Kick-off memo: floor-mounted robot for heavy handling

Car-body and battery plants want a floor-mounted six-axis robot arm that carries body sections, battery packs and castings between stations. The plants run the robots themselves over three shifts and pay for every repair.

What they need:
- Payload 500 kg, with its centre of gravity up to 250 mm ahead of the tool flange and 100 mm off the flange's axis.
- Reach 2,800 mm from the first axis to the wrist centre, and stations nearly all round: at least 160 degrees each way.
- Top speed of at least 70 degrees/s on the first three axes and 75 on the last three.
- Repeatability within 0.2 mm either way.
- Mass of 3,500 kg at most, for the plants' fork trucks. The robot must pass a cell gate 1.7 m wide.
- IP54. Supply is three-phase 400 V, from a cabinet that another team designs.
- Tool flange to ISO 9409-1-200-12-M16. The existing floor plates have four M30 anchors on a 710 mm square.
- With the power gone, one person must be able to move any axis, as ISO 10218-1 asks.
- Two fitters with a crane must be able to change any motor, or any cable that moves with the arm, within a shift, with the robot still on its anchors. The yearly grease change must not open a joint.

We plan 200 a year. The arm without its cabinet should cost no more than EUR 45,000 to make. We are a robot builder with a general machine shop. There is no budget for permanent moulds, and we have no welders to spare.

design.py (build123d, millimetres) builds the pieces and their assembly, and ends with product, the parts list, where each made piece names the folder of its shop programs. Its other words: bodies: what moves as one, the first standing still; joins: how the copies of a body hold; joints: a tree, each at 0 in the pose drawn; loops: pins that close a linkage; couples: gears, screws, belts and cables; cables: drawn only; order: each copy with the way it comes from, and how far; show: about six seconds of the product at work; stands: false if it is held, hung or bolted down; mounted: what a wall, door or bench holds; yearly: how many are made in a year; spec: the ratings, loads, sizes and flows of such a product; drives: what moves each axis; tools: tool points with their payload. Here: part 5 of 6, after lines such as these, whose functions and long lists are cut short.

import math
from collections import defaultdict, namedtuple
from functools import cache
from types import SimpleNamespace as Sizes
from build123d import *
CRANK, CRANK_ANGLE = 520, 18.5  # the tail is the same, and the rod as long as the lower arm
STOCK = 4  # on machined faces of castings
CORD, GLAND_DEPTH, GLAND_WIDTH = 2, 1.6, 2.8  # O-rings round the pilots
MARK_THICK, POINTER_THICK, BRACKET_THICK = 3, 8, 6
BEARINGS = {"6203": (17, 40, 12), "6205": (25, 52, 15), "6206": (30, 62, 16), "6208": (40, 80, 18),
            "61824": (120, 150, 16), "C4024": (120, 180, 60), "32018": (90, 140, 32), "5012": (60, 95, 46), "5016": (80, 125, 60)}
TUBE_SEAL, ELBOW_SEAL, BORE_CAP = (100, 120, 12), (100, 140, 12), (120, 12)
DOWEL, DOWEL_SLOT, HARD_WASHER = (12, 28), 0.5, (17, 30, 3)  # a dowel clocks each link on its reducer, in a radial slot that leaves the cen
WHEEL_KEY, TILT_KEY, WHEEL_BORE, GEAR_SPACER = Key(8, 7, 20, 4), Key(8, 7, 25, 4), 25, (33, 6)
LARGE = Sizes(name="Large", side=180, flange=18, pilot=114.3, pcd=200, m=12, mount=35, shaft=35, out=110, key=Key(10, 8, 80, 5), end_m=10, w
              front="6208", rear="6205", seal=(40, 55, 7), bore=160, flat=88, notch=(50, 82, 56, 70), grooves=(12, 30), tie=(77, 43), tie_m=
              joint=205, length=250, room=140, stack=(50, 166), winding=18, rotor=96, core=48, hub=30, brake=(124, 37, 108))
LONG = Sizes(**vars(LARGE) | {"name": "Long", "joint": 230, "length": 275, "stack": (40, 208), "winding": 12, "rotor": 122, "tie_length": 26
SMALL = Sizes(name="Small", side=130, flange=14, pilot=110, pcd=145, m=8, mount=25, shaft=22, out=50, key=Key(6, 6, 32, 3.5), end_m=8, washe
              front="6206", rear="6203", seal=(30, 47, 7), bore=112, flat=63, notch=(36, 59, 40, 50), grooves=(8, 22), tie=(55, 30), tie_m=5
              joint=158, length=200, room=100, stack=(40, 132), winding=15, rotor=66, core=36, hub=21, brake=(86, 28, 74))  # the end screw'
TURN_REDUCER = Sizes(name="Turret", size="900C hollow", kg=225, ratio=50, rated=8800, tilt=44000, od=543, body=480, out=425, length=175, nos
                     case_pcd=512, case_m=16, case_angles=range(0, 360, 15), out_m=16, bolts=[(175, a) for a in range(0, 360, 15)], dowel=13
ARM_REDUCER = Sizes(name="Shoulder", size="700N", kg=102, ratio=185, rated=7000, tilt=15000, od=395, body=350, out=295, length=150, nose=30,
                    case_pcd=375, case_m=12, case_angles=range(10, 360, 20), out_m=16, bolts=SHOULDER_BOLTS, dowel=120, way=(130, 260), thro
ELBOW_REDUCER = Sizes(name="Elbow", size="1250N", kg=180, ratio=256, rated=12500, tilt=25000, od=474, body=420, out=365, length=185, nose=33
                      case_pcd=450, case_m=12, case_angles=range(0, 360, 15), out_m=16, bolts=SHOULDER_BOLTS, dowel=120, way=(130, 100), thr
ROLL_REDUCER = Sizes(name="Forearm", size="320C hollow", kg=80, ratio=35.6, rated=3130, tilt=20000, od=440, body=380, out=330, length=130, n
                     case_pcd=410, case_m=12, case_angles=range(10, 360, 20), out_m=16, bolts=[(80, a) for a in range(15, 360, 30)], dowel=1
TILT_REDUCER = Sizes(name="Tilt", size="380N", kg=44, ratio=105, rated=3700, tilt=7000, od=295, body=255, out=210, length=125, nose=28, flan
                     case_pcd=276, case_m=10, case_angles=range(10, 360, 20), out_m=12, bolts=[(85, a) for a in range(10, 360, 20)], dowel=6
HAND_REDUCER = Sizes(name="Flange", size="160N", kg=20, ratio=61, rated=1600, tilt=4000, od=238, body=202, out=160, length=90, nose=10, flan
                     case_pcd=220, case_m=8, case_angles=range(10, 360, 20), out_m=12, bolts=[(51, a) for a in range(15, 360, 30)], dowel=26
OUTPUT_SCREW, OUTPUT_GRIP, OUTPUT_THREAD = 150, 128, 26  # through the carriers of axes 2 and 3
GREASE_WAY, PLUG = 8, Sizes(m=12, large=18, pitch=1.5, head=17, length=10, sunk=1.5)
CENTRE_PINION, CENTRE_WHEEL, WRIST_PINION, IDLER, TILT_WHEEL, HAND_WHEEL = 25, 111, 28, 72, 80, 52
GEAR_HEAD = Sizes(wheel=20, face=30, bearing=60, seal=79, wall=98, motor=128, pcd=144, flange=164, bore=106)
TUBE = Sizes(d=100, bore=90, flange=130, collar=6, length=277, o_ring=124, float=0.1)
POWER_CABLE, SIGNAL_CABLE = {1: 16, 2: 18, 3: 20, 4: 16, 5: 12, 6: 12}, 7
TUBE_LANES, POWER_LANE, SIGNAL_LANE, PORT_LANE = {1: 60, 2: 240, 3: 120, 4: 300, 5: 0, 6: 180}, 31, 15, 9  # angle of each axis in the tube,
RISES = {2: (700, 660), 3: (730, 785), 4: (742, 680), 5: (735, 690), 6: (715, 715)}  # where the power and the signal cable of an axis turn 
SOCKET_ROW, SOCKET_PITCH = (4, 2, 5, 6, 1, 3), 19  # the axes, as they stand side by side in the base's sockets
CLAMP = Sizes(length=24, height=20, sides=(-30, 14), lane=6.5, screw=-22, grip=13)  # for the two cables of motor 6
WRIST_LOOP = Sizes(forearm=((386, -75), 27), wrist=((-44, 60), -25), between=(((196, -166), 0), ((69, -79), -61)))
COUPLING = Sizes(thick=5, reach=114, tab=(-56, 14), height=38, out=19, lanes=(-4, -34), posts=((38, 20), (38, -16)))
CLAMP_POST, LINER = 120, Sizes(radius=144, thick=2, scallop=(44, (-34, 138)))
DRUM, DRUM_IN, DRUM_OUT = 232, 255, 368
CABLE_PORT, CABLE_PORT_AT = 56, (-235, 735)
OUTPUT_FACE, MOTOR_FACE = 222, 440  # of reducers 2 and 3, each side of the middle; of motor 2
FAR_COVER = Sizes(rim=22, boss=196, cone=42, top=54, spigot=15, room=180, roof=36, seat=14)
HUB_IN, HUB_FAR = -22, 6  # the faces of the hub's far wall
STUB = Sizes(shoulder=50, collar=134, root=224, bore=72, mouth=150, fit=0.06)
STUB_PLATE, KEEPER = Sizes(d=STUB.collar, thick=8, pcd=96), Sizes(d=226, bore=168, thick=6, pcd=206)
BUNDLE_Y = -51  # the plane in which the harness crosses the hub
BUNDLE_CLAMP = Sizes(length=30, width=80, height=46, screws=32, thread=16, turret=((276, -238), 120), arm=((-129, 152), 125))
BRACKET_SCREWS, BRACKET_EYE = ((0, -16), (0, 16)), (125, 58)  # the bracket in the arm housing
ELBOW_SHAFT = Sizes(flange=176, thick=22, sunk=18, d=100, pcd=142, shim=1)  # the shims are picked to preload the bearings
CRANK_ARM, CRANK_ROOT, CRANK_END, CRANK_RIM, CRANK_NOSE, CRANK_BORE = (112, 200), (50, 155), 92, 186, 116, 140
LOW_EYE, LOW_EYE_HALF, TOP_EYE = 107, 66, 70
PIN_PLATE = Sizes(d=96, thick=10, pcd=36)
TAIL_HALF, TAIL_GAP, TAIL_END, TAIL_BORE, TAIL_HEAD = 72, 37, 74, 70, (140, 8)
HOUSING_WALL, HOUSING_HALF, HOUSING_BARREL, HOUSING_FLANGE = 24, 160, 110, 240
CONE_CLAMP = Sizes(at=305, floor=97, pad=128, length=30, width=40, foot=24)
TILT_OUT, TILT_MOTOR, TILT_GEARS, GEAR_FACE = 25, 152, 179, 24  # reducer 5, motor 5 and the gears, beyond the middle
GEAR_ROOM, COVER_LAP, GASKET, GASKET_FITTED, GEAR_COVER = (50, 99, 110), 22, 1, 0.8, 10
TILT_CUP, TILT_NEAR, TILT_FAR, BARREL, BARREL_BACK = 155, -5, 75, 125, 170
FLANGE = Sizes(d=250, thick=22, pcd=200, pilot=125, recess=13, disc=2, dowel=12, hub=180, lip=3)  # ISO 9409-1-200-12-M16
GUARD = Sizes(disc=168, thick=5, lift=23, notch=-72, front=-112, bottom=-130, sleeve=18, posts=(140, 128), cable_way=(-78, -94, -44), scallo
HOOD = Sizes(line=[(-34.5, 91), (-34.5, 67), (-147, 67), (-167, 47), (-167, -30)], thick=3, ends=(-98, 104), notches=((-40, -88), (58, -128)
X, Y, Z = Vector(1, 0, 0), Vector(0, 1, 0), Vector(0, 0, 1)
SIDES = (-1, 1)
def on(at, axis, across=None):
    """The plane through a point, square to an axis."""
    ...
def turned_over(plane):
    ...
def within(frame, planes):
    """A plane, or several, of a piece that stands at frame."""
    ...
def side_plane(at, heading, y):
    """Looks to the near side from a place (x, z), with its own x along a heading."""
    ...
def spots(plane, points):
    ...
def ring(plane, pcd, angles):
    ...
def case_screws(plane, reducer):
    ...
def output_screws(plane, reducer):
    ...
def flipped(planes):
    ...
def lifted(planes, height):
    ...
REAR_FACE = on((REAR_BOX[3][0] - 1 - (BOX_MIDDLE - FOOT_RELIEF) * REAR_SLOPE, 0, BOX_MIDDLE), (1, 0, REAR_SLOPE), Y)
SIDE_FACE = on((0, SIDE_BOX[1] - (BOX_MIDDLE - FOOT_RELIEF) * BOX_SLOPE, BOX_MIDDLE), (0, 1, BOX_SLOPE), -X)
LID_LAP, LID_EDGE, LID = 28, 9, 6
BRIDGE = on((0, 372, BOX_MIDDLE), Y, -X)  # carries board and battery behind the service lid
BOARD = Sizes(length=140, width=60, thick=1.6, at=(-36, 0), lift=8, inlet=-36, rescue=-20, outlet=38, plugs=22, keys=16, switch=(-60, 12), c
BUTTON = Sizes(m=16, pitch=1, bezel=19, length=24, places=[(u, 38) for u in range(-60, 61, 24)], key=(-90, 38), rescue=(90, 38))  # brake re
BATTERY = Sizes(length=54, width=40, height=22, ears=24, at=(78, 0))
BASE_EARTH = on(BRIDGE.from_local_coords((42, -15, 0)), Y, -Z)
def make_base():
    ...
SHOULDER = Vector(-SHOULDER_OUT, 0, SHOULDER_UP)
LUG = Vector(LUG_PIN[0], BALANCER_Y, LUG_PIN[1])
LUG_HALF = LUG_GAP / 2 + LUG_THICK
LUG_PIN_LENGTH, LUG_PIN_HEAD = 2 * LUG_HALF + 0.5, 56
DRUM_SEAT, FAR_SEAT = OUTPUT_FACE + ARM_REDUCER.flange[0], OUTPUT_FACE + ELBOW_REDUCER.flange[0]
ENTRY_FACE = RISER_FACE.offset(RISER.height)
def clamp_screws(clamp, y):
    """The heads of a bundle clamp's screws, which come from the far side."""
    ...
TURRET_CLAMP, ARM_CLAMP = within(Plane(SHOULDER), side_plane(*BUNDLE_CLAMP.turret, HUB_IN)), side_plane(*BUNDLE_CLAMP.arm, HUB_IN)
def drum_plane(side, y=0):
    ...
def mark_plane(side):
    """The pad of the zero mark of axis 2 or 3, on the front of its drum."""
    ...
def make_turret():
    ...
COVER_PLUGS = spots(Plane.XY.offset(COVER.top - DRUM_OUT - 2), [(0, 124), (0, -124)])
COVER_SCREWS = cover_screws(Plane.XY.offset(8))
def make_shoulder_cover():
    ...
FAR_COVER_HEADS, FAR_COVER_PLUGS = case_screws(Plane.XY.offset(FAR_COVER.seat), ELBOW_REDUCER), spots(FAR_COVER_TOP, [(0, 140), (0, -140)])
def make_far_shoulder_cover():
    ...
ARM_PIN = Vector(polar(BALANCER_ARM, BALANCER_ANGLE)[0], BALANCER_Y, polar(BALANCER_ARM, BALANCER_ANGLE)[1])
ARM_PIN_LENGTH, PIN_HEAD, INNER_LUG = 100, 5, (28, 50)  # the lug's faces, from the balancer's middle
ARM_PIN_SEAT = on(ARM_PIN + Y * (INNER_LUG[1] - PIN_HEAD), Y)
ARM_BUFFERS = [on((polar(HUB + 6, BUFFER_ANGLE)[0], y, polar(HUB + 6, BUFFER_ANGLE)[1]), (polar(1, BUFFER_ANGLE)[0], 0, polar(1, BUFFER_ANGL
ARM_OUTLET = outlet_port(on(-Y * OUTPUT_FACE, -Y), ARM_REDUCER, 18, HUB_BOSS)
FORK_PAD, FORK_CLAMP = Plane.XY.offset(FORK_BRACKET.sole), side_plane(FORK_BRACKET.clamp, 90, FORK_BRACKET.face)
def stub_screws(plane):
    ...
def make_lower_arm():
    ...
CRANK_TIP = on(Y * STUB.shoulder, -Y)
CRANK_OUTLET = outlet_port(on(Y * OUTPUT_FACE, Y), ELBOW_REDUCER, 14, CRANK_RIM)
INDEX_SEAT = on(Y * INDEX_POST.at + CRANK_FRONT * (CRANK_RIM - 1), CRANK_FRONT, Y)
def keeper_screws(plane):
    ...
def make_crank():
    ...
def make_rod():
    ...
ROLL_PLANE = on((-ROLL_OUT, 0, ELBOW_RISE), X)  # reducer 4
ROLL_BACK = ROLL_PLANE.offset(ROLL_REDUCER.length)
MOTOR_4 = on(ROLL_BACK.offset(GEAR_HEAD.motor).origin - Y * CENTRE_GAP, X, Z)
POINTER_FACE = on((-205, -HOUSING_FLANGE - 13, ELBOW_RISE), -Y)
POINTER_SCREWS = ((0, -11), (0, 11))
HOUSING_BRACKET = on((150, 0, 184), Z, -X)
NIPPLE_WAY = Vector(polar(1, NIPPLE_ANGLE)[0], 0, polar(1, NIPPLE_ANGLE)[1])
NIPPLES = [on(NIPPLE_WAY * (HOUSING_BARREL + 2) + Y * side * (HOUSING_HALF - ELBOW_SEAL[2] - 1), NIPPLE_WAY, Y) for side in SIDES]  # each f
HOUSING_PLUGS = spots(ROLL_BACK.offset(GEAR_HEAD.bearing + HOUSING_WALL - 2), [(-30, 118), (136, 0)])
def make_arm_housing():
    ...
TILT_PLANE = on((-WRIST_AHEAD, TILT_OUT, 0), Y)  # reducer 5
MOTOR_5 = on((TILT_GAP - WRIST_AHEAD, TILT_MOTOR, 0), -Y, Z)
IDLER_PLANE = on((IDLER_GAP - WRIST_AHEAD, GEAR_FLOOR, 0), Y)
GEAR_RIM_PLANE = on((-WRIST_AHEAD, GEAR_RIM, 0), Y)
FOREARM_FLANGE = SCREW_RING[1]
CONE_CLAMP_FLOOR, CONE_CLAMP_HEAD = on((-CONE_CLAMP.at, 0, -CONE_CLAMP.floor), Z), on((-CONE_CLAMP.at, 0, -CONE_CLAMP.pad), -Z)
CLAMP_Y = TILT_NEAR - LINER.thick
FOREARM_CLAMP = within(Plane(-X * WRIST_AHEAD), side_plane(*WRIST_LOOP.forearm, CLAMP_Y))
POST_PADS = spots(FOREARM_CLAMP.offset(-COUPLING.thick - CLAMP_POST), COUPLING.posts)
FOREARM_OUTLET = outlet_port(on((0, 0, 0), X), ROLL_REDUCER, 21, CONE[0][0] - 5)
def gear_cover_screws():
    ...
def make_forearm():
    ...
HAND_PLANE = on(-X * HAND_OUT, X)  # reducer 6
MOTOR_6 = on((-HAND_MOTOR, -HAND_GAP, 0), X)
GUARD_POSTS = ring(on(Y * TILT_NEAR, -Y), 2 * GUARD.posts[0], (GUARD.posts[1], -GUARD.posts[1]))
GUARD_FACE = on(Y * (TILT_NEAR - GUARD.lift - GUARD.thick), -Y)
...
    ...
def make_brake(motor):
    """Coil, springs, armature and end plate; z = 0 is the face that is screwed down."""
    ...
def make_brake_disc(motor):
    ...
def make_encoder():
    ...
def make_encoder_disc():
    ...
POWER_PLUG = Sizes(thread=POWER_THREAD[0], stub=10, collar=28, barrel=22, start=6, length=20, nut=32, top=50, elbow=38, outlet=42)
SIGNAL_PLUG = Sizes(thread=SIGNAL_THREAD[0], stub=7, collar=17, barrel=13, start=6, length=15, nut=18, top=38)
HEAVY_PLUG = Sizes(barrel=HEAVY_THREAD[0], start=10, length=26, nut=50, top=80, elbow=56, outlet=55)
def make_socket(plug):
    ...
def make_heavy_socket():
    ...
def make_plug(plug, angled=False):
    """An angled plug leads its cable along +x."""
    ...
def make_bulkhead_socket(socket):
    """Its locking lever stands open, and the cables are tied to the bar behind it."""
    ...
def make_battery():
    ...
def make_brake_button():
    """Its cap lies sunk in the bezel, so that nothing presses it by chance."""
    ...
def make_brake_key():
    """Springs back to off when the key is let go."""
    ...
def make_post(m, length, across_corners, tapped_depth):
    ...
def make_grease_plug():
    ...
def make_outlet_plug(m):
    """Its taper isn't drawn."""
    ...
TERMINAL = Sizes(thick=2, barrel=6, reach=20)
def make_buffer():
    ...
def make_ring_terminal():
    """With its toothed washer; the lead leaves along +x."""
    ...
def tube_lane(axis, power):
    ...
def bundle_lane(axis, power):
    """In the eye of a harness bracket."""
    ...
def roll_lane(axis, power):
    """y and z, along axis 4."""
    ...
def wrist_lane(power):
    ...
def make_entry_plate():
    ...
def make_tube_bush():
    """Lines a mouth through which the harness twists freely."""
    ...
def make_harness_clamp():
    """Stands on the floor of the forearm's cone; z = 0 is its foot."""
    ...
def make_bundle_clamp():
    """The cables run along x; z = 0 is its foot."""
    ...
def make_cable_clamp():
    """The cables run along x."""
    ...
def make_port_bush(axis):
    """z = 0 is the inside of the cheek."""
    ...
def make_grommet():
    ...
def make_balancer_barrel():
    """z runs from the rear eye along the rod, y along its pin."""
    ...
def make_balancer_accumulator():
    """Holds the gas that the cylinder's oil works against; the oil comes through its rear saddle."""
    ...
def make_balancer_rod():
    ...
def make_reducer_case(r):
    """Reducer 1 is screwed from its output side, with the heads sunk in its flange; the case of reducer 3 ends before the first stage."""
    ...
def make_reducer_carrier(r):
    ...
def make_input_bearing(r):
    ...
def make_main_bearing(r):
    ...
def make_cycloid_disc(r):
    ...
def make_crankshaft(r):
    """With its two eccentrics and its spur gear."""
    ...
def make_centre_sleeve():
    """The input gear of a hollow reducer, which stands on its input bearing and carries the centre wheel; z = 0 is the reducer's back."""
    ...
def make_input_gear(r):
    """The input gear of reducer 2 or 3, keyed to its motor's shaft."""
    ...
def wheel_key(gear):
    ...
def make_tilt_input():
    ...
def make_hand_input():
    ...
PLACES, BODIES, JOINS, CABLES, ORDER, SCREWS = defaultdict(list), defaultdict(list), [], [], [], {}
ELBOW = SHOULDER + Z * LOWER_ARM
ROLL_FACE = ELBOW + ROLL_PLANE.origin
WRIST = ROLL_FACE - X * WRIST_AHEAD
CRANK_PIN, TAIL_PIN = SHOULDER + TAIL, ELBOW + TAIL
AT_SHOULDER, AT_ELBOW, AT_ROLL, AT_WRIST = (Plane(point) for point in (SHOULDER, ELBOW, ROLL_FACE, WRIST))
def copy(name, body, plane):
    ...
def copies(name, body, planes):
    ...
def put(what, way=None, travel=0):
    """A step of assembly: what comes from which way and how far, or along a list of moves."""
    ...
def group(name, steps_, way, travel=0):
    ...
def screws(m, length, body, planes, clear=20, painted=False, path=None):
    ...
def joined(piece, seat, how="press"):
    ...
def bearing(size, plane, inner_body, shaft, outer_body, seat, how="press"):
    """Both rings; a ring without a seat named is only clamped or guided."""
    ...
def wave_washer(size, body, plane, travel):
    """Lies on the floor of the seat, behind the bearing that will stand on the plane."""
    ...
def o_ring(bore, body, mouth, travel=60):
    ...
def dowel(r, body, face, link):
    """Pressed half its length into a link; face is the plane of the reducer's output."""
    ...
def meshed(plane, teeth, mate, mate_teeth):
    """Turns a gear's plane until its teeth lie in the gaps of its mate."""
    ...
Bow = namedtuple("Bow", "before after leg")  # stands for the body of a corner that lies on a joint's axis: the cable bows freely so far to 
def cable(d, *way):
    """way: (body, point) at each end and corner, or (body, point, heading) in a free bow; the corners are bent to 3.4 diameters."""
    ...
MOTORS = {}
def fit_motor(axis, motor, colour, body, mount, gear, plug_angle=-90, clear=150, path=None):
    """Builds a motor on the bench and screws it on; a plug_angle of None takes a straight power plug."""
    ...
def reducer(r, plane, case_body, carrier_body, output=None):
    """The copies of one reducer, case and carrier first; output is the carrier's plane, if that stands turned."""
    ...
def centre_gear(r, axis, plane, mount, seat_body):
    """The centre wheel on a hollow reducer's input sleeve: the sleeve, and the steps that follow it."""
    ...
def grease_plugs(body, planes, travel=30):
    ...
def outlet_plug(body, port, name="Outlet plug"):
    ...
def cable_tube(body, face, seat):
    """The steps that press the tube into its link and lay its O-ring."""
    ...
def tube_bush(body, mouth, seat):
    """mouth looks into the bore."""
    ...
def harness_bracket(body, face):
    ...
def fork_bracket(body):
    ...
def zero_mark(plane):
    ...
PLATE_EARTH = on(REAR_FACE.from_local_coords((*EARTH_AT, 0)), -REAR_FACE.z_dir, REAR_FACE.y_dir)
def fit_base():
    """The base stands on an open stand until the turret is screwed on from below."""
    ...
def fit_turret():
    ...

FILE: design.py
def fit_shoulder():
    arm, crank_frame = copy("Lower arm", "lower arm", AT_SHOULDER), Plane(AT_SHOULDER.location * Rot(0, -CRANK_ANGLE, 0))
    crank, line = copy("Crank", "crank", crank_frame), (SHOULDER + ARM_PIN - LUG).normalized()
    cylinder, pin = Plane(LUG, x_dir=Y.cross(line), z_dir=line), on(CRANK_PIN, Y)
    near, far = drum_plane(-1, OUTPUT_FACE), drum_plane(1, OUTPUT_FACE)
    turned = on(far.origin, Y, crank_frame.x_dir)
    balancer = [copy("Balancer barrel", "balancer barrel", cylinder), copy("Balancer accumulator", "balancer barrel", cylinder), copy("Balancer rod", "balancer rod", cylinder)]
    bench = [put(arm), dowel(ARM_REDUCER, "lower arm", near, arm), outlet_plug("lower arm", within(AT_SHOULDER, ARM_OUTLET)),
             put(copy("Bundle clamp", "lower arm", clamp := within(AT_SHOULDER, ARM_CLAMP)), -clamp.x_dir, 480), screws(6, 40, "lower arm", clamp_screws(clamp, HUB_FAR), 150), put(balancer, -line, 200),
             put(joined(copy("Arm pin", "lower arm", seat := within(AT_SHOULDER, ARM_PIN_SEAT)), arm), Y, 220),
             put(copy("Lug washer", "lower arm", washer := turned_over(seat.offset(-ARM_PIN_LENGTH))), -Y, 120), screws(10, 20, "lower arm", [washer.offset(PIN_HEAD)], 120),
             *(put(copy("Buffer", "lower arm", plane), plane.z_dir, 40) for plane in within(AT_SHOULDER, ARM_BUFFERS)),
             *fork_bracket("lower arm"),
             *group("crank", [put(crank), dowel(ELBOW_REDUCER, "crank", turned, crank), outlet_plug("crank", within(crank_frame, CRANK_OUTLET)),
                              put(copy("Index post", "crank", within(crank_frame, INDEX_SEAT.offset(0.2))), -X, 30),
                              put(bearing("C4024", drum_plane(1, STUB.shoulder), "lower arm", arm, "crank", crank), -Y, 80),
                              put(copy("Bearing keeper", "crank", nose := within(crank_frame, CRANK_TIP)), -Y, 30), screws(6, 16, "crank", keeper_screws(nose.offset(KEEPER.thick))),
                              put(joined(copy("Crank pin", "crank", pin), crank), -Y, 120),
                              put(copy("Pin plate", "crank", plate := pin.offset(CRANK_ARM[1] + STOCK)), Y, 60), screws(10, 25, "crank", plate_screws(plate), 60)], Y, 350),
             put(copy("Stub plate", "lower arm", end := drum_plane(1, STUB.shoulder + BEARINGS["C4024"][2])), Y, 200), screws(8, 20, "lower arm", stub_screws(end.offset(STUB_PLATE.thick)), 200)]
    ORDER.extend([*group("lower arm", bench, Z, 700), put(joined(copy("Lug pin", "turret", lug := on(LUG - Y * (LUG_HALF - 1), -Y)), "Turret-1"), -Y, 400),
                  put(copy("Lug washer", "turret", washer := turned_over(lug.offset(-LUG_PIN_LENGTH))), Y, 500), screws(10, 20, "turret", [washer.offset(PIN_HEAD)], 500)])
    face = drum_plane(-1, DRUM_OUT)
    ORDER.extend([o_ring(ARM_REDUCER.body, "turret", drum_plane(-1, DRUM_SEAT), 140), put(reducer(ARM_REDUCER, near, "turret", "lower arm"), -Y, 220),
                  screws(12, 50, "turret", case_screws(near.offset(ARM_REDUCER.flange[1]), ARM_REDUCER), 60), screws(16, OUTPUT_SCREW, "lower arm", output_screws(near.offset(OUTPUT_GRIP), ARM_REDUCER), 60),
                  o_ring(ARM_REDUCER.od + 3, "turret", face, 70), put(copy("Shoulder cover", "turret", face), -Y, 80), screws(8, 20, "turret", within(face, COVER_SCREWS), 70, True),
                  put(copies("Painted grease plug", "turret", within(face, COVER_PLUGS)), -Y, 50), *zero_mark(mark_plane(-1))])
    fit_motor(2, LARGE, "dark", "turret", drum_plane(-1, MOTOR_FACE), "Shoulder reducer input", clear=30)
    # Reducer 3 is screwed to the crank first, and its case last, where the crank's bearing has set it: the play of its pilots takes up the 0.05 by which the seats may be out of line.
    face = far.offset(ELBOW_REDUCER.flange[1])
    ORDER.extend([put(reducer(ELBOW_REDUCER, far, "turret", "crank", turned), Y, 220), screws(16, OUTPUT_SCREW, "crank", output_screws(turned.offset(OUTPUT_GRIP), ELBOW_REDUCER), 80),
                  o_ring(ELBOW_REDUCER.body, "turret", face.offset(GLAND_DEPTH), 70), put(copy("Far shoulder cover", "turret", face), Y, 80), screws(12, 60, "turret", within(face, FAR_COVER_HEADS), 70, True),
                  put(copies("Painted grease plug", "turret", within(face, FAR_COVER_PLUGS)), Y, 50), *zero_mark(mark_plane(1))])
    fit_motor(3, LONG, "dark", "turret", on(face.offset(FAR_COVER.top).origin, Y, -Z), "Elbow reducer input", clear=30)


def plate_screws(plate):
    return ring(plate.offset(PIN_PLATE.thick), PIN_PLATE.pcd, (0, 120, 240))


def fit_rod():
    rod, (_, _, wide), (_, _, narrow) = copy("Rod", "rod", Plane(CRANK_PIN)), BEARINGS["5016"], BEARINGS["5012"]
    plate, cap = on(CRANK_PIN - Y * wide / 2, -Y), on(CRANK_PIN - Y * LOW_EYE_HALF, -Y)
    bench = [put(rod), put(bearing("5016", turned_over(plate), "crank", None, "rod", rod), -Y, 120), put(bearing("5012", on(TAIL_PIN - Y * narrow / 2, Y), "upper arm", None, "rod", rod), -Y, 120)]
    ORDER.extend([*group("rod", bench, -Y, 900), put(copy("Pin plate", "crank", plate), -Y, 750), screws(10, 25, "crank", plate_screws(plate), 750),
                  put(copy("Rod cap", "rod", cap), -Y, 750), screws(6, 12, "rod", within(cap, ROD_CAP_HEADS), 750, True)])

def fit_upper_arm():
    housing, body = copy("Arm housing", "upper arm", AT_ELBOW), "upper arm"
    out, back, mount = within(AT_ELBOW, [ROLL_PLANE, ROLL_BACK, MOTOR_4])
    bench, shafts = [put(housing), put(joined(copy("Tube seal", body, turned_over(back.offset(GEAR_HEAD.seal + TUBE_SEAL[2]))), housing), -X, 160)], []
    for side in SIDES:
        end, seat = on(ELBOW + Y * side * HOUSING_HALF, -Y * side), on(ELBOW + Y * side * ELBOW_SEAT, Y * side)
        shaft = copy("Elbow shaft", "lower arm", seat)
        cap = turned_over(end.offset(ELBOW_SEAL[2] + BEARINGS["32018"][2] + BORE_CAP[1] + 4))
        bench += [put(joined(copy("Bore cap", body, cap), housing), seat.z_dir, 160), put(bearing("32018", end.offset(ELBOW_SEAL[2] + 2), "lower arm", None, body, housing), seat.z_dir, 160),
                  put(joined(copy("Elbow seal", body, end), housing), seat.z_dir, 120)]
        shafts += [put(copy("Elbow shim", "lower arm", seat.offset(-ELBOW_SHAFT.shim)), seat.z_dir, 40), put(shaft, seat.z_dir, 200), screws(12, 25, "lower arm", within(seat, ELBOW_HEADS), painted=True)]
    bench += [put(copies("Grease nipple", body, within(AT_ELBOW, NIPPLES)), NIPPLE_WAY, 30), *harness_bracket(body, within(AT_ELBOW, HOUSING_BRACKET))]
    pin, pointer = on(TAIL_PIN, Y), within(AT_ELBOW, POINTER_FACE)
    ORDER.extend([*group("arm housing", bench, Z, 350), *shafts, put(copy("Tail pin", body, pin), -Y, 300), put(copy("Tail sleeve", body, pin), Y, 250),
                  put(copy("Pin plate", body, plate := pin.offset(TAIL_HALF)), Y, 200), screws(10, 25, body, plate_screws(plate), 200)])
    sleeve, wheel_steps = centre_gear(ROLL_REDUCER, 4, out, mount, body)
    ORDER.extend([o_ring(ROLL_REDUCER.body, body, turned_over(out.offset(ROLL_REDUCER.flange[1]))), wave_washer("61824", body, back.offset(GEAR_HEAD.bearing), 160),
                  *group("reducer 4", [put([*reducer(ROLL_REDUCER, out, body, "forearm"), sleeve]), *wheel_steps], -X, 200),
                  put(copy("Roll ring", body, out), -X, 140), screws(12, 80, body, within(out, ROLL_RING_HEADS), 50, True), *grease_plugs(body, within(AT_ELBOW, HOUSING_PLUGS), 750)])
    fit_motor(4, LARGE, "orange", body, mount, "Centre pinion", clear=560, path=[X * 130, -Y * 260])
    forearm, washers, into_cone = copy("Forearm", "forearm", AT_ROLL), flipped(output_screws(out.offset(-FOREARM_FLANGE), ROLL_REDUCER)), [-X * 530, -Y * 300]
    bench = [put(forearm), dowel(ROLL_REDUCER, "forearm", out, forearm), outlet_plug("forearm", within(AT_ROLL, FOREARM_OUTLET)), *cable_tube("forearm", out, forearm),
             tube_bush("forearm", out.offset(-TUBE.collar), "Cable tube-2")]
    ORDER.extend([*group("forearm", bench, -X, TUBE.length + 20), put(copies("Hard washer", "forearm", washers), into_cone), screws(16, 80, "forearm", lifted(washers, HARD_WASHER[2]), path=into_cone),
                  tube_bush("forearm", turned_over(out.offset(TUBE.length - TUBE.collar)), "Cable tube-2"),
                  put(copy("Harness clamp", "forearm", within(AT_ROLL, CONE_CLAMP_FLOOR)), [Z * 12, -X * 270, -Y * 300]), screws(8, 45, "forearm", [within(AT_ROLL, CONE_CLAMP_HEAD)], painted=True),
                  put(copy("Roll pointer", body, pointer), -Y, 40), screws(6, 16, body, spots(pointer.offset(POINTER_THICK), POINTER_SCREWS))])


def fit_wrist():
    out, mount, floor, rim = within(AT_ROLL, [TILT_PLANE, MOTOR_5, IDLER_PLANE, GEAR_RIM_PLANE])
    idle = meshed(floor, IDLER, mount, WRIST_PINION)
    wheel, width, body = meshed(out, TILT_WHEEL, idle, IDLER), BEARINGS["6205"][2], "forearm"
    shaft, pin, idler_gear = copy("Tilt reducer input", "tilt gear", wheel), joined(copy("Idler pin", body, floor), "Forearm-1"), copy("Idler", "idler", idle)
    wheel_end, idler_end = wheel.offset(TILT_FACE + GEAR_FACE), floor.offset(IDLER_BEARING + width)
    ORDER.extend([o_ring(TILT_REDUCER.body, body, turned_over(out.offset(TILT_REDUCER.flange[1])), 400), wave_washer("6205", body, out.offset(TILT_BEARING), 400),
                  *group("reducer 5", [put([*reducer(TILT_REDUCER, out, body, "wrist"), shaft]), put(bearing("6205", out.offset(TILT_BEARING), "tilt gear", shaft, body, None), Y, 70)], -Y, 450),
                  screws(10, 40, body, flipped(case_screws(out.offset(TILT_REDUCER.flange[0]), TILT_REDUCER)), 350),
                  put(copy("Gear spacer", "tilt gear", out.offset(TILT_BEARING + width)), Y, 100), put(joined(copy("Tilt key", "tilt gear", within(wheel, wheel_key(tilt_wheel()))), shaft), wheel.x_dir, 12),
                  put(copy("Tilt wheel", "tilt gear", wheel), Y, 100), put(copy("Small end washer", "tilt gear", wheel_end), Y, 60), screws(8, 16, "tilt gear", [wheel_end.offset(SMALL.washer[1])], 60),
                  put(pin, Y, 120), *group("idler", [put(idler_gear), put(bearing("6205", floor.offset(IDLER_BEARING), body, None, "idler", idler_gear), Y, 40),
                                                     put(joined(copy("Circlip", "idler", idler_end), idler_gear, "snap"), Y, 20)], Y, 100),
                  put(copy("Small end washer", body, idler_end), Y, 60), screws(8, 16, body, [idler_end.offset(SMALL.washer[1])], 60)])
    tilt = copy("Tilt housing", "wrist", AT_WRIST)
    hand, mount_6 = within(AT_WRIST, [HAND_PLANE, MOTOR_6])
    wheel, face = meshed(hand, HAND_WHEEL, mount_6, WRIST_PINION), hand.offset(-FLANGE_BACK)
    shaft = copy("Flange reducer input", "flange gear", wheel)
    bench = [put([*reducer(HAND_REDUCER, hand, "wrist", "flange"), shaft]), put(joined(copy("Wheel key", "flange gear", within(wheel, wheel_key(hand_wheel()))), shaft), wheel.x_dir, 120),
             put(copy("Hand wheel", "flange gear", wheel), X, 60), put(copy("Gear spacer", "flange gear", hand.offset(HAND_BEARING - GEAR_SPACER[1])), X, 40),
             put(bearing("6205", hand.offset(HAND_BEARING), "flange gear", shaft, "wrist", None), X, 30)]
    flange = copy("Tool flange", "flange", face)
    ORDER.extend([*group("tilt housing", [put(tilt), dowel(TILT_REDUCER, "wrist", out, tilt), outlet_plug("wrist", within(AT_WRIST, TILT_OUTLET))], -Y, 400),
                  screws(12, 35, "wrist", within(AT_WRIST, TILT_HEADS), 300), o_ring(HAND_REDUCER.body, "wrist", turned_over(hand.offset(HAND_REDUCER.flange[1]))),
                  wave_washer("6205", "wrist", hand.offset(HAND_BEARING), 130), *group("reducer 6", bench, -X, 130), put(copy("Wrist ring", "wrist", hand), -X, 100), screws(8, 75, "wrist", within(hand, WRIST_RING_HEADS)),
                  *group("tool flange", [put(flange), dowel(HAND_REDUCER, "flange", hand, flange), outlet_plug("flange", within(face, FLANGE_OUTLET))], -X, 50), screws(12, 30, "flange", within(face, FLANGE_HEADS), 30),
                  put(copy("Flange disc", "flange", disc := turned_over(face.offset(FLANGE.recess))), -X, 30), put(copy("Button screw", "flange", disc.offset(FLANGE.disc)), -X, 30),
                  *grease_plugs("wrist", within(AT_WRIST, TILT_PLUGS), 100)])
    posts, guard = within(AT_WRIST, [GUARD_POSTS, GUARD_FACE])
    web, clamp = within(AT_ROLL, FOREARM_CLAMP), within(AT_WRIST, TILT_CLAMP)
    power, signal = within(web, coupling_ports())
    bench = [put(copy("Coupling bracket", body, web)), put([copy("Power socket", body, power), copy("Straight power plug", body, power)], power.z_dir, 40),
             put([copy("Signal socket", body, signal), copy("Signal plug", body, signal)], signal.z_dir, 40),
             put(copy("Cable clamp", body, web), -Y, 30), screws(6, 20, body, spots(web.offset(CLAMP.grip), [(0, CLAMP.screw)]))]
    ORDER.extend([put(copies("Clamp post", body, within(AT_ROLL, POST_PADS)), -Y, 300), *group("coupling", bench, [-Y * 2, Z * 50 - X * 90, -Y * 300]), screws(6, 14, body, spots(web, COUPLING.posts), 200),
                  put(copy("Cable liner", "wrist", on(WRIST + Y * TILT_NEAR, -Y)), -Y, 200),
                  put(copy("Cable clamp", "wrist", clamp), -Y, 200), screws(6, 25, "wrist", spots(clamp.offset(CLAMP.grip), [(0, CLAMP.screw)]), 160)])
    ORDER.extend([put(copies("Guard sleeve", "wrist", posts), -Y, 200), put(copy("Guard disc", "wrist", guard.offset(-GUARD.thick)), -Y, 200), screws(8, 40, "wrist", lifted(posts, GUARD.lift + GUARD.thick), 160)])
    fit_motor(6, SMALL, "dark", "wrist", mount_6, "Wrist pinion", -90, 20)
    ORDER.extend([put(copy("Motor hood", "wrist", AT_WRIST), -Y, 200), screws(5, 8, "wrist", spots(guard.offset(HOOD.thick), HOOD.screws), 160)])
    fit_motor(5, SMALL, "grey", body, mount, "Wrist pinion", None, 400)
    lid = rim.offset(GASKET_FITTED)
    ORDER.extend([put(copy("Gear gasket", body, rim), Y, 50), put(copy("Gear cover", body, lid), Y, 50), screws(6, 20, body, spots(lid.offset(GEAR_COVER), gear_cover_screws()), 40, True),
                  *grease_plugs(body, within(lid, GEAR_PLUGS), 50)])


# Supply, all from the cabinet through the two sockets on the base:
#   400 V servo drives -> power socket -> one cable a motor: 4 x 4 mm2 (27 A, 75 A peak) to motors 1 and 4, 4 x 6 mm2 to motor 2 (the same), 4 x 10 mm2 to motor 3 (56 A, 96 A peak),
#   4 x 1.5 mm2 (11 A, 33 A peak) to motors 5 and 6; at the axes' full speeds the windings generate 345 V at most
#   24 V, 8 A, switched by the cabinet's brake outputs -> power socket -> a pair in each motor cable -> brake (1 A, small 0.8 A); the thermistor has a pair beside it
#   24 V, 10 A, from the cabinet's buffered control supply, ahead of the stop circuit and live in every mode -> signal socket -> brake board (fuse) -> key switch, turned right
#   -> one lit button and one fuse a brake -> power socket. With the cabinet dead, any 24 V battery on the rescue socket feeds them through its own fuse and the key, turned left (ISO 10218-1, 5.13).
#   5 V, 0.2 A and serial data from each drive -> signal socket -> one cable an encoder; the 3.6 V battery feeds the turn counters through the same socket
#   Earth: power socket -> a core in each motor cable, and a lead of its own to the base and to the connector plate; the cabinet has the fuses
#   The stop buttons, on cabinet and pendant, take the torque off the drives and open the cabinet's brake outputs; a 33 V suppressor on each brake line lets it close at once.
#   While the stop is latched, a brake opens only as long as the key and its button are both held.
#   A timer on the brake board lets the brakes of axes 2 to 6 stand open for 0.1 s at a time, twice a second
# The cables are torsion cables for 360 degrees a metre. They twist over 580 from the base's floor to the entry plate (axis 1), and over 620 from the upper bracket to the harness clamp (axis 4).
# Where they bend, at axes 2 and 5, they run in a braided sleeve, which isn't drawn
def through_base(axis, power):
    """From its socket in a slack bow to the tube, and up to the entry plate."""
    u, v = tube_lane(axis, power)
    pin, low = REAR_FACE.from_local_coords(((POWER_SOCKET if power else SOCKET).at + (SOCKET_ROW.index(axis) - 2.5) * SOCKET_PITCH, 0, LID - 22)), 36 + 0.6 * u
    bow = [pin, (470, pin.Y, pin.Z), (345, 0.65 * pin.Y, low + 26), (250, 0.7 * pin.Y, low), (125, v, low), (u, v, low)]
    return [*(("base", point) for point in bow), ("turret", (u, v, ENTRY_FACE.origin.Z))]


def to_turret_motor(axis, power):
    motor, (u, v), (x, z) = MOTORS[axis], tube_lane(axis, power), CABLE_PORT_AT
    end = motor.power if power else motor.signal
    if axis == 1:
        return [(u, v, 712), end + motor.out * 85, end] if power else [(u, v, end.Z + 40), end + motor.side * 60, end]
    out = Y * (1 if axis == 3 else -1)
    port = Vector(x + (-PORT_LANE if power else PORT_LANE), 0, z)
    rise = RISES[axis][not power]
    if axis == 3:  # its plugs look to the back
        climb = [(end.X, 470, end.Z)] if power else [(port.X, 470, end.Z - 70), (port.X, end.Y, end.Z - 70), (port.X, end.Y, end.Z)]
        return [(u, v, rise), port + out * 225, port + out * 470, *climb, end]
    hang = [end - out * 90] if power else [end - Z * 85 + X * 45 - out * 190, end - Z * 85 + X * 45 - out * 70, end - Z * 85]
    return [(u, v, rise), (-130, -45, rise), (port.X - 8, -60, rise), port + out * 225, port + out * 430, *hang, end]


def up_the_arm(axis, power):
    """In a free bow between two clamps through the shoulder, and through the middle of the elbow from the clamp in the fork to the eye in the arm housing."""
    (u, v), (a, b) = tube_lane(axis, power), bundle_lane(axis, power)
    upper = spots(within(AT_ELBOW, HOUSING_BRACKET), [(BRACKET_EYE[0] + a, b)])[0]
    first, second, third = (lambda s, clamp=clamp: clamp.from_local_coords((s, a, HUB_IN - BUNDLE_Y + b)) for clamp in (TURRET_CLAMP, *within(AT_SHOULDER, [ARM_CLAMP, FORK_CLAMP])))
    mouth = BUNDLE_CLAMP.length / 2
    return [("turret", (u, v, RISES[axis][not power])), ("turret", first(-48)), ("turret", first(mouth), TURRET_CLAMP.x_dir), ("lower arm", second(-mouth), ARM_CLAMP.x_dir),
            ("lower arm", second(45)), ("lower arm", SHOULDER + Vector(-130 - a, BUNDLE_Y - b, 330)), ("lower arm", third(-260)),
            ("lower arm", third(35)), ("lower arm", ELBOW + Vector(-a, -b, -115)), (Bow("lower arm", "upper arm", 95), ELBOW + Vector(-a, -b, 0)), ("upper arm", upper.offset(-60).origin), ("upper arm", upper.origin)]


def along_forearm(axis, power, start):
    motor, lane = MOTORS[axis], Vector(0, *roll_lane(axis, power))
    end, clamp = motor.power if power else motor.signal, ROLL_FACE + lane - X * CONE_CLAMP.at
    way = [("upper arm", (start.X, start.Y, clamp.Z)), ("forearm", clamp + X * 30), ("forearm", clamp - X * 35)]
    if axis == 5:
        return [*way, ("forearm", end + X * (45 if power else 60)), ("forearm", end)]
    socket = coupling_port(power).offset(-(POWER_PLUG if power else SIGNAL_PLUG).stub)
    return [*way, ("forearm", socket.offset(-16).origin), ("forearm", socket.origin)]


def coupling_port(power):
    return within(within(AT_ROLL, FOREARM_CLAMP), coupling_ports()[not power])


def wrist_loop(power):
    """From its plug on the coupling bracket through both clamps to motor 6."""
    end, lane, mouth = MOTORS[6].power if power else MOTORS[6].signal, wrist_lane(power), CLAMP.length / 2
    first, *between, last = (within(AT_WRIST, side_plane(*place, CLAMP_Y)) for place in (WRIST_LOOP.forearm, *WRIST_LOOP.between, WRIST_LOOP.wrist))
    along = lambda body, plane, s=0: (body, plane.from_local_coords((s, lane, CLAMP.height / 2)), -plane.x_dir)
    plug, (_, out, heading) = coupling_port(power).offset((POWER_PLUG if power else SIGNAL_PLUG).top), along("wrist", last)
    x = WRIST.X - 105 - lane
    down = [out + heading * ((x - out.X) / heading.X), (x + 6, out.Y, WRIST.Z - 72)]
    down += [(x + 6, end.Y, end.Z)] if power else [(x + 6, -70, WRIST.Z - 124), (end.X - 50, -70, WRIST.Z - 124), (end.X, end.Y, WRIST.Z - 124)]
    return [("forearm", plug.origin, plug.z_dir), along("forearm", first, mouth), along("forearm", first, -mouth), *(along("forearm", plane) for plane in between), along("wrist", last, mouth),
            *(("wrist", point) for point in [*down, end])]


def lay_harness():
    for axis, power in ((axis, power) for axis in MOTORS for power in (True, False)):
        way, end = through_base(axis, power), MOTORS[axis].power if power else MOTORS[axis].signal
        if axis < 4:
            way += [("turret", point) for point in to_turret_motor(axis, power)]
        else:
            way += up_the_arm(axis, power)
            top = way[-1][1]
            if axis > 4:
                way += along_forearm(axis, power, top)
            else:
                over = [top + Z * 18, (top.X, end.Y, end.Z)] if power else [(top.X, top.Y, end.Z - 55), (end.X + 5, 10, end.Z - 55), (end.X, -20, end.Z)]
                way += [("upper arm", point) for point in [*over, end]]
        for run in [way, *[wrist_loop(power)] * (axis == 6)]:
            cable(POWER_CABLE[axis] if power else SIGNAL_CABLE, *run)
    for socket, lane, x in ((SOCKET, 0, BOARD.at[0] + BOARD.inlet), (POWER_SOCKET, 1, BOARD.at[0] + BOARD.outlet), (SOCKET, 2, BATTERY.at[0])):  # board supply, brake lines, battery
        pin = REAR_FACE.from_local_coords((socket.at + (lane - 1) * 20, socket.cutout[1] / 2 - 6, LID - 22))
        end = BRIDGE.from_local_coords((x, -BOARD.plugs + 2 * (lane == 2), BOARD.lift + BOARD.thick + 2))
        cable(5, *(("base", point) for point in [pin, (440, pin.Y, pin.Z), (300, pin.Y * 0.8, 76), (180 - 8 * lane, 150, 74), (end.X, 240, 45), (end.X, end.Y, 45), end]))
    plugs = [*((channel - 2, BOARD.keys) for channel in BOARD.channels), BOARD.switch, (BOARD.rescue, -BOARD.plugs)]
    for (u, v), button in zip(plugs, spots(SIDE_FACE.offset(LID - BUTTON.length), [*BUTTON.places, BUTTON.key]) + spots(SIDE_FACE.offset(LID - SIGNAL_PLUG.stub), [BUTTON.rescue])):
        plug = spots(BRIDGE.offset(BOARD.lift + BOARD.thick + 2), [(BOARD.at[0] + u, v)])[0]
        behind, before = button.offset(-9).origin, plug.offset(32).origin
        cable(2, *(("base", point) for point in [button.origin, behind, (behind.X, behind.Y, 60), (before.X, before.Y, 60), before, plug.origin]))  # the loop lets the lid come off
    plate, base = (plane.from_local_coords((TERMINAL.reach, 0, TERMINAL.barrel / 2 + 0.5)) for plane in (PLATE_EARTH, BASE_EARTH))
    first, second = (REAR_FACE.from_local_coords((POWER_SOCKET.at + u, 30, LID - 22)) for u in (40, -40))
    cable(4, *(("base", point) for point in [first, first - X * 30, (first.X - 30, plate.Y, first.Z), plate + REAR_FACE.y_dir * 50, plate]))
    cable(4, *(("base", point) for point in [second, (440, second.Y, second.Z), (300, second.Y * 0.8, 80), (156, 150, 76), (base.X, 240, 45), (base.X, base.Y, 45), base]))


fit_base()
fit_turret()
fit_shoulder()
fit_rod()
fit_upper_arm()
fit_wrist()
lay_harness()


def placed(name, piece):
    return [place * piece for place in PLACES[name]]


if __name__ == "__main__":
    assembly = Compound(children=[
        *placed("Base", make_base()),  # Base
        *placed("Turret", make_turret()),  # Turret
        *placed("Shoulder cover", make_shoulder_cover()),  # Shoulder cover
        *placed("Far shoulder cover", make_far_shoulder_cover()),  # Far shoulder cover
        *placed("Lower arm", make_lower_arm()),  # Lower arm
        *placed("Crank", make_crank()),  # Crank
        *placed("Rod", make_rod()),  # Rod
        *placed("Arm housing", make_arm_housing()),  # Arm housing
        *placed("Roll ring", make_roll_ring()),  # Roll ring
        *placed("Forearm", make_forearm()),  # Forearm
        *placed("Tilt housing", make_tilt_housing()),  # Tilt housing
        *placed("Centre pinion", make_centre_pinion()),  # Centre pinion
        *placed("Centre wheel", make_centre_wheel()),  # Centre wheel
        *placed("Wrist pinion", make_wrist_pinion()),  # Wrist pinion
        *placed("Idler", make_idler()),  # Idler
        *placed("Tilt wheel", make_tilt_wheel()),  # Tilt wheel
        *placed("Hand wheel", make_hand_wheel()),  # Hand wheel
        *placed("Elbow shaft", make_elbow_shaft()),  # Elbow shaft
        *placed("Tail pin", make_tail_pin()),  # Tail pin
        *placed("Crank pin", make_crank_pin()),  # Crank pin
        *placed("Lug pin", make_lug_pin()),  # Lug pin
        *placed("Arm pin", make_arm_pin()),  # Arm pin
        *placed("Tool flange", make_tool_flange()),  # Tool flange
        *placed("Wrist ring", make_wrist_ring()),  # Wrist ring
        *placed("Tail sleeve", make_tail_sleeve()),  # Tail sleeve
        *placed("Idler pin", make_idler_pin()),  # Idler pin
        *placed("Gear spacer", make_gear_spacer()),  # Gear spacer
        *placed("Sling bush", make_sling_bush()),  # Sling bush
        *placed("Cable tube", make_cable_tube()),  # Cable tube
        *placed("Harness riser", make_harness_riser()),  # Harness riser
        *placed("Floor plate", make_floor_plate()),  # Floor plate
        *placed("Connector plate", make_connector_plate()),  # Connector plate
        *placed("Service lid", make_service_lid()),  # Service lid
        *placed("Pin plate", make_pin_plate()),  # Pin plate
        *placed("Stub plate", make_stub_plate()),  # Stub plate
        *placed("Bearing keeper", make_bearing_keeper()),  # Bearing keeper
        *placed("Harness stay", make_harness_stay()),  # Harness stay
        *placed("Coupling bracket", make_coupling_bracket()),  # Coupling bracket
        *placed("Harness bracket", make_harness_bracket()),  # Harness bracket
        *placed("Guard disc", make_guard_disc()),  # Guard disc
        *placed("Cable liner", make_cable_liner()),  # Cable liner
        *placed("Motor hood", make_motor_hood()),  # Motor hood
        *placed("Flange disc", make_flange_disc()),  # Flange disc
        *placed("Zero mark", make_zero_mark()),  # Zero mark
        *placed("Roll pointer", make_roll_pointer()),  # Roll pointer
        *placed("Rod cap", make_rod_cap()),  # Rod cap
        *placed("Lug washer", make_lug_washer()),  # Lug washer
        *placed("Elbow shim", make_elbow_shim()),  # Elbow shim
        *placed("Gear cover", make_gear_cover()),  # Gear cover
        *placed("Connector gasket", make_connector_gasket()),  # Connector gasket
        *placed("Service gasket", make_service_gasket()),  # Service gasket
        *placed("Gear gasket", make_gear_gasket()),  # Gear gasket
        *placed("Brake board", make_brake_board()),  # Brake board
        *placed("Orange encoder cap", make_encoder_cap()),  # Orange encoder cap
        *placed("Dark encoder cap", make_encoder_cap()),  # Dark encoder cap
        *placed("Grey encoder cap", make_encoder_cap()),  # Grey encoder cap
        *placed("Large dark motor housing", make_large_motor_housing()),  # Large dark motor housing
        *placed("Large dark front shield", make_large_front_shield()),  # Large dark front shield
        *placed("Large dark rear shield", make_large_rear_shield()),  # Large dark rear shield
        *placed("Large orange motor housing", make_large_motor_housing()),  # Large orange motor housing
        *placed("Large orange front shield", make_large_front_shield()),  # Large orange front shield
        *placed("Large orange rear shield", make_large_rear_shield()),  # Large orange rear shield
        *placed("Large motor shaft", make_large_motor_shaft()),  # Large motor shaft
        *placed("Large end washer", make_large_end_washer()),  # Large end washer
        *placed("Large stator", make_stator(LARGE)),  # Large stator
        *placed("Large rotor", make_rotor(LARGE)),  # Large rotor
        *placed("Large brake", make_brake(LARGE)),  # Large brake
        *placed("Large brake disc", make_brake_disc(LARGE)),  # Large brake disc
        *placed("Large shaft seal", make_lip_seal(LARGE.seal)),  # Large shaft seal
        *placed("Large shaft key", make_key(LARGE.key)),  # Large shaft key
        *placed("Long dark motor housing", make_long_motor_housing()),  # Long dark motor housing
        *placed("Long motor shaft", make_long_motor_shaft()),  # Long motor shaft
        *placed("Long stator", make_stator(LONG)),  # Long stator
        *placed("Long rotor", make_rotor(LONG)),  # Long rotor
        *placed("Small dark motor housing", make_small_motor_housing()),  # Small dark motor housing
        *placed("Small dark front shield", make_small_front_shield()),  # Small dark front shield
        *placed("Small dark rear shield", make_small_rear_shield()),  # Small dark rear shield
        *placed("Small grey motor housing", make_small_motor_housing()),  # Small grey motor housing
        *placed("Small grey front shield", make_small_front_shield()),  # Small grey front shield
        *placed("Small grey rear shield", make_small_rear_shield()),  # Small grey rear shield
        *placed("Small motor shaft", make_small_motor_shaft()),  # Small motor shaft
        *placed("Small end washer", make_small_end_washer()),  # Small end washer
        *placed("Small stator", make_stator(SMALL)),  # Small stator
        *placed("Small rotor", make_rotor(SMALL)),  # Small rotor
        *placed("Small brake", make_brake(SMALL)),  # Small brake
        *placed("Small brake disc", make_brake_disc(SMALL)),  # Small brake disc
        *placed("Small shaft seal", make_lip_seal(SMALL.seal)),  # Small shaft seal
        *placed("Small shaft key", make_key(SMALL.key)),  # Small shaft key
        *placed("Turret reducer case", make_reducer_case(TURN_REDUCER)),  # Turret reducer case
        *placed("Turret reducer carrier", make_reducer_carrier(TURN_REDUCER)),  # Turret reducer carrier
        *placed("Turret reducer main bearing", make_main_bearing(TURN_REDUCER)),  # Turret reducer main bearing
        *placed("Turret reducer disc", make_cycloid_disc(TURN_REDUCER)),  # Turret reducer disc
        *placed("Turret reducer crankshaft", make_crankshaft(TURN_REDUCER)),  # Turret reducer crankshaft
        *placed("Turret reducer input", make_centre_sleeve()),  # Turret reducer input
        *placed("Turret reducer input bearing", make_input_bearing(TURN_REDUCER)),  # Turret reducer input bearing

        *placed("Shoulder reducer case", make_reducer_case(ARM_REDUCER)),  # Shoulder reducer case
        *placed("Shoulder reducer carrier", make_reducer_carrier(ARM_REDUCER)),  # Shoulder reducer carrier
        *placed("Shoulder reducer main bearing", make_main_bearing(ARM_REDUCER)),  # Shoulder reducer main bearing
        *placed("Shoulder reducer disc", make_cycloid_disc(ARM_REDUCER)),  # Shoulder reducer disc
        *placed("Shoulder reducer crankshaft", make_crankshaft(ARM_REDUCER)),  # Shoulder reducer crankshaft
        *placed("Shoulder reducer input", make_input_gear(ARM_REDUCER)),  # Shoulder reducer input
        *placed("Elbow reducer case", make_reducer_case(ELBOW_REDUCER)),  # Elbow reducer case
        *placed("Elbow reducer carrier", make_reducer_carrier(ELBOW_REDUCER)),  # Elbow reducer carrier
        *placed("Elbow reducer main bearing", make_main_bearing(ELBOW_REDUCER)),  # Elbow reducer main bearing
        *placed("Elbow reducer disc", make_cycloid_disc(ELBOW_REDUCER)),  # Elbow reducer disc
        *placed("Elbow reducer crankshaft", make_crankshaft(ELBOW_REDUCER)),  # Elbow reducer crankshaft
        *placed("Elbow reducer input", make_input_gear(ELBOW_REDUCER)),  # Elbow reducer input
        *placed("Forearm reducer case", make_reducer_case(ROLL_REDUCER)),  # Forearm reducer case
        *placed("Forearm reducer carrier", make_reducer_carrier(ROLL_REDUCER)),  # Forearm reducer carrier
        *placed("Forearm reducer main bearing", make_main_bearing(ROLL_REDUCER)),  # Forearm reducer main bearing
        *placed("Forearm reducer disc", make_cycloid_disc(ROLL_REDUCER)),  # Forearm reducer disc
        *placed("Forearm reducer crankshaft", make_crankshaft(ROLL_REDUCER)),  # Forearm reducer crankshaft
        *placed("Forearm reducer input", make_centre_sleeve()),  # Forearm reducer input
        *placed("Forearm reducer input bearing", make_input_bearing(ROLL_REDUCER)),  # Forearm reducer input bearing
        *placed("Tilt reducer case", make_reducer_case(TILT_REDUCER)),  # Tilt reducer case
        *placed("Tilt reducer carrier", make_reducer_carrier(TILT_REDUCER)),  # Tilt reducer carrier
        *placed("Tilt reducer main bearing", make_main_bearing(TILT_REDUCER)),  # Tilt reducer main bearing
        *placed("Tilt reducer disc", make_cycloid_disc(TILT_REDUCER)),  # Tilt reducer disc
        *placed("Tilt reducer crankshaft", make_crankshaft(TILT_REDUCER)),  # Tilt reducer crankshaft
        *placed("Tilt reducer input", make_tilt_input()),  # Tilt reducer input
        *placed("Tilt reducer input bearing", make_input_bearing(TILT_REDUCER)),  # Tilt reducer input bearing
        *placed("Flange reducer case", make_reducer_case(HAND_REDUCER)),  # Flange reducer case
        *placed("Flange reducer carrier", make_reducer_carrier(HAND_REDUCER)),  # Flange reducer carrier
        *placed("Flange reducer main bearing", make_main_bearing(HAND_REDUCER)),  # Flange reducer main bearing
        *placed("Flange reducer disc", make_cycloid_disc(HAND_REDUCER)),  # Flange reducer disc
        *placed("Flange reducer crankshaft", make_crankshaft(HAND_REDUCER)),  # Flange reducer crankshaft
        *placed("Flange reducer input", make_hand_input()),  # Flange reducer input
        *placed("Flange reducer input bearing", make_input_bearing(HAND_REDUCER)),  # Flange reducer input bearing
        *placed("Bearing 6203 inner ring", make_inner_ring("6203")),  # Bearing 6203 inner ring
        *placed("Bearing 6203 outer ring", make_outer_ring("6203")),  # Bearing 6203 outer ring
        *placed("Bearing 6205 inner ring", make_inner_ring("6205")),  # Bearing 6205 inner ring
        *placed("Bearing 6205 outer ring", make_outer_ring("6205")),  # Bearing 6205 outer ring
        *placed("Bearing 6206 inner ring", make_inner_ring("6206")),  # Bearing 6206 inner ring
        *placed("Bearing 6206 outer ring", make_outer_ring("6206")),  # Bearing 6206 outer ring
        *placed("Bearing 6208 inner ring", make_inner_ring("6208")),  # Bearing 6208 inner ring
        *placed("Bearing 6208 outer ring", make_outer_ring("6208")),  # Bearing 6208 outer ring
        *placed("Bearing 61824 inner ring", make_inner_ring("61824")),  # Bearing 61824 inner ring
        *placed("Bearing 61824 outer ring", make_outer_ring("61824")),  # Bearing 61824 outer ring
        *placed("Bearing C4024 inner ring", make_inner_ring("C4024")),  # Bearing C4024 inner ring
        *placed("Bearing C4024 outer ring", make_outer_ring("C4024")),  # Bearing C4024 outer ring
        *placed("Bearing 32018 inner ring", make_inner_ring("32018")),  # Bearing 32018 inner ring
        *placed("Bearing 32018 outer ring", make_outer_ring("32018")),  # Bearing 32018 outer ring
        *placed("Bearing 5012 inner ring", make_inner_ring("5012")),  # Bearing 5012 inner ring
        *placed("Bearing 5012 outer ring", make_outer_ring("5012")),  # Bearing 5012 outer ring
        *placed("Bearing 5016 inner ring", make_inner_ring("5016")),  # Bearing 5016 inner ring
        *placed("Bearing 5016 outer ring", make_outer_ring("5016")),  # Bearing 5016 outer ring
        *placed("Small wave washer", make_wave_washer("6203")),  # Small wave washer
        *placed("Large wave washer", make_wave_washer("6205")),  # Large wave washer
        *placed("Centre wave washer", make_wave_washer("61824")),  # Centre wave washer
        *placed("Screw M3x6", make_screw(3, 6)),  # Screw M3x6
        *placed("Screw M3x8", make_screw(3, 8)),  # Screw M3x8
        *placed("Screw M4x10", make_screw(4, 10)),  # Screw M4x10
        *placed("Screw M4x12", make_screw(4, 12)),  # Screw M4x12
        *placed("Screw M4x40", make_screw(4, 40)),  # Screw M4x40
        *placed("Screw M5x8", make_screw(5, 8)),  # Screw M5x8
        *placed("Screw M5x10", make_screw(5, 10)),  # Screw M5x10
        *placed("Screw M5x20", make_screw(5, 20)),  # Screw M5x20
        *placed("Screw M5x35", make_screw(5, 35)),  # Screw M5x35
        *placed("Screw M5x45", make_screw(5, 45)),  # Screw M5x45
        *placed("Screw M5x190", make_screw(5, 190)),  # Screw M5x190
        *placed("Screw M6x8", make_screw(6, 8)),  # Screw M6x8
        *placed("Screw M6x14", make_screw(6, 14)),  # Screw M6x14
        *placed("Screw M6x16", make_screw(6, 16)),  # Screw M6x16
        *placed("Screw M6x20", make_screw(6, 20)),  # Screw M6x20
        *placed("Screw M6x25", make_screw(6, 25)),  # Screw M6x25
        *placed("Screw M6x40", make_screw(6, 40)),  # Screw M6x40
        *placed("Screw M6x240", make_screw(6, 240)),  # Screw M6x240
        *placed("Screw M6x265", make_screw(6, 265)),  # Screw M6x265
        *placed("Screw M8x16", make_screw(8, 16)),  # Screw M8x16
        *placed("Screw M8x20", make_screw(8, 20)),  # Screw M8x20
        *placed("Screw M8x25", make_screw(8, 25)),  # Screw M8x25
        *placed("Screw M8x40", make_screw(8, 40)),  # Screw M8x40
        *placed("Screw M8x75", make_screw(8, 75)),  # Screw M8x75
        *placed("Screw M10x20", make_screw(10, 20)),  # Screw M10x20
        *placed("Screw M10x25", make_screw(10, 25)),  # Screw M10x25
        *placed("Screw M10x40", make_screw(10, 40)),  # Screw M10x40
        *placed("Screw M12x30", make_screw(12, 30)),  # Screw M12x30
        *placed("Screw M12x35", make_screw(12, 35)),  # Screw M12x35
        *placed("Screw M12x50", make_screw(12, 50)),  # Screw M12x50
        *placed("Screw M16x55", make_screw(16, 55)),  # Screw M16x55
        *placed("Screw M16x70", make_screw(16, 70)),  # Screw M16x70
        *placed("Screw M16x80", make_screw(16, 80)),  # Screw M16x80
        *placed("Screw M16x150", make_screw(16, 150)),  # Screw M16x150
        *placed("Painted screw M6x12", make_screw(6, 12)),  # Painted screw M6x12
        *placed("Painted screw M6x14", make_screw(6, 14)),  # Painted screw M6x14
        *placed("Painted screw M6x20", make_screw(6, 20)),  # Painted screw M6x20
        *placed("Painted screw M8x20", make_screw(8, 20)),  # Painted screw M8x20
        *placed("Painted screw M8x45", make_screw(8, 45)),  # Painted screw M8x45
        *placed("Painted screw M12x25", make_screw(12, 25)),  # Painted screw M12x25
        *placed("Painted screw M12x60", make_screw(12, 60)),  # Painted screw M12x60
        *placed("Painted screw M12x80", make_screw(12, 80)),  # Painted screw M12x80
        *placed("O-ring 110x2", make_o_ring(110)),  # O-ring 110x2
        *placed("O-ring 114x2", make_o_ring(114)),  # O-ring 114x2
        *placed("O-ring 124x2", make_o_ring(124)),  # O-ring 124x2
        *placed("O-ring 202x2", make_o_ring(202)),  # O-ring 202x2
        *placed("O-ring 255x2", make_o_ring(255)),  # O-ring 255x2
        *placed("O-ring 350x2", make_o_ring(350)),  # O-ring 350x2
        *placed("O-ring 380x2", make_o_ring(380)),  # O-ring 380x2
        *placed("O-ring 398x2", make_o_ring(398)),  # O-ring 398x2
        *placed("O-ring 420x2", make_o_ring(420)),  # O-ring 420x2
        *placed("O-ring 480x2", make_o_ring(480)),  # O-ring 480x2
        *placed("Tube seal", make_lip_seal(TUBE_SEAL)),  # Tube seal
        *placed("Elbow seal", make_lip_seal(ELBOW_SEAL)),  # Elbow seal
        *placed("Wheel key", make_key(WHEEL_KEY)),  # Wheel key
        *placed("Encoder", make_encoder()),  # Encoder
        *placed("Encoder disc", make_encoder_disc()),  # Encoder disc
        *placed("Balancer barrel", make_balancer_barrel()),  # Balancer barrel
        *placed("Balancer accumulator", make_balancer_accumulator()),  # Balancer accumulator
        *placed("Balancer rod", make_balancer_rod()),  # Balancer rod
        *placed("Tilt key", make_key(TILT_KEY)),  # Tilt key
        *placed("Circlip", make_circlip()),  # Circlip
        *placed("Floor gasket", make_floor_gasket()),  # Floor gasket
        *placed("Bore cap", make_bore_cap()),  # Bore cap
        *placed("Ring terminal", make_ring_terminal()),  # Ring terminal
        *placed("Entry plate", make_entry_plate()),  # Entry plate
        *placed("Tube bush", make_tube_bush()),  # Tube bush
        *placed("Port bush", make_port_bush(2)),  # Port bush
        *placed("Far port bush", make_port_bush(3)),  # Far port bush
        *placed("Power socket", make_socket(POWER_PLUG)),  # Power socket
        *placed("Angled power plug", make_plug(POWER_PLUG, angled=True)),  # Angled power plug
        *placed("Straight power plug", make_plug(POWER_PLUG)),  # Straight power plug
        *placed("Heavy socket", make_heavy_socket()),  # Heavy socket
        *placed("Heavy plug", make_plug(HEAVY_PLUG, angled=True)),  # Heavy plug
        *placed("Signal socket", make_socket(SIGNAL_PLUG)),  # Signal socket
        *placed("Signal plug", make_plug(SIGNAL_PLUG)),  # Signal plug
        *placed("Bulkhead socket", make_bulkhead_socket(SOCKET)),  # Bulkhead socket
        *placed("Power bulkhead socket", make_bulkhead_socket(POWER_SOCKET)),  # Power bulkhead socket
        *placed("Encoder battery", make_battery()),  # Encoder battery
        *placed("Brake button", make_brake_button()),  # Brake button
        *placed("Brake key", make_brake_key()),  # Brake key
        *placed("Rescue socket", make_socket(SIGNAL_PLUG)),  # Rescue socket
        *placed("Board post", make_post(3, BOARD.lift, 6.2, 6)),  # Board post
        *placed("Grease plug", make_grease_plug()),  # Grease plug
        *placed("Painted grease plug", make_grease_plug()),  # Painted grease plug
        *placed("Outlet plug", make_outlet_plug(PLUG.m)),  # Outlet plug
        *placed("Large outlet plug", make_outlet_plug(PLUG.large)),  # Large outlet plug
        *placed("Buffer", make_buffer()),  # Buffer
        *placed("Guard sleeve", make_guard_sleeve()),  # Guard sleeve
        *placed("Button screw", make_button_screw()),  # Button screw
        *placed("Grommet", make_grommet()),  # Grommet
        *placed("Harness clamp", make_harness_clamp()),  # Harness clamp
        *placed("Bundle clamp", make_bundle_clamp()),  # Bundle clamp
        *placed("Cable clamp", make_cable_clamp()),  # Cable clamp
        *placed("Clamp post", make_post(6, CLAMP_POST, 15, 14)),  # Clamp post
        *placed("Dowel", make_dowel()),  # Dowel
        *placed("Hard washer", make_hard_washer()),  # Hard washer
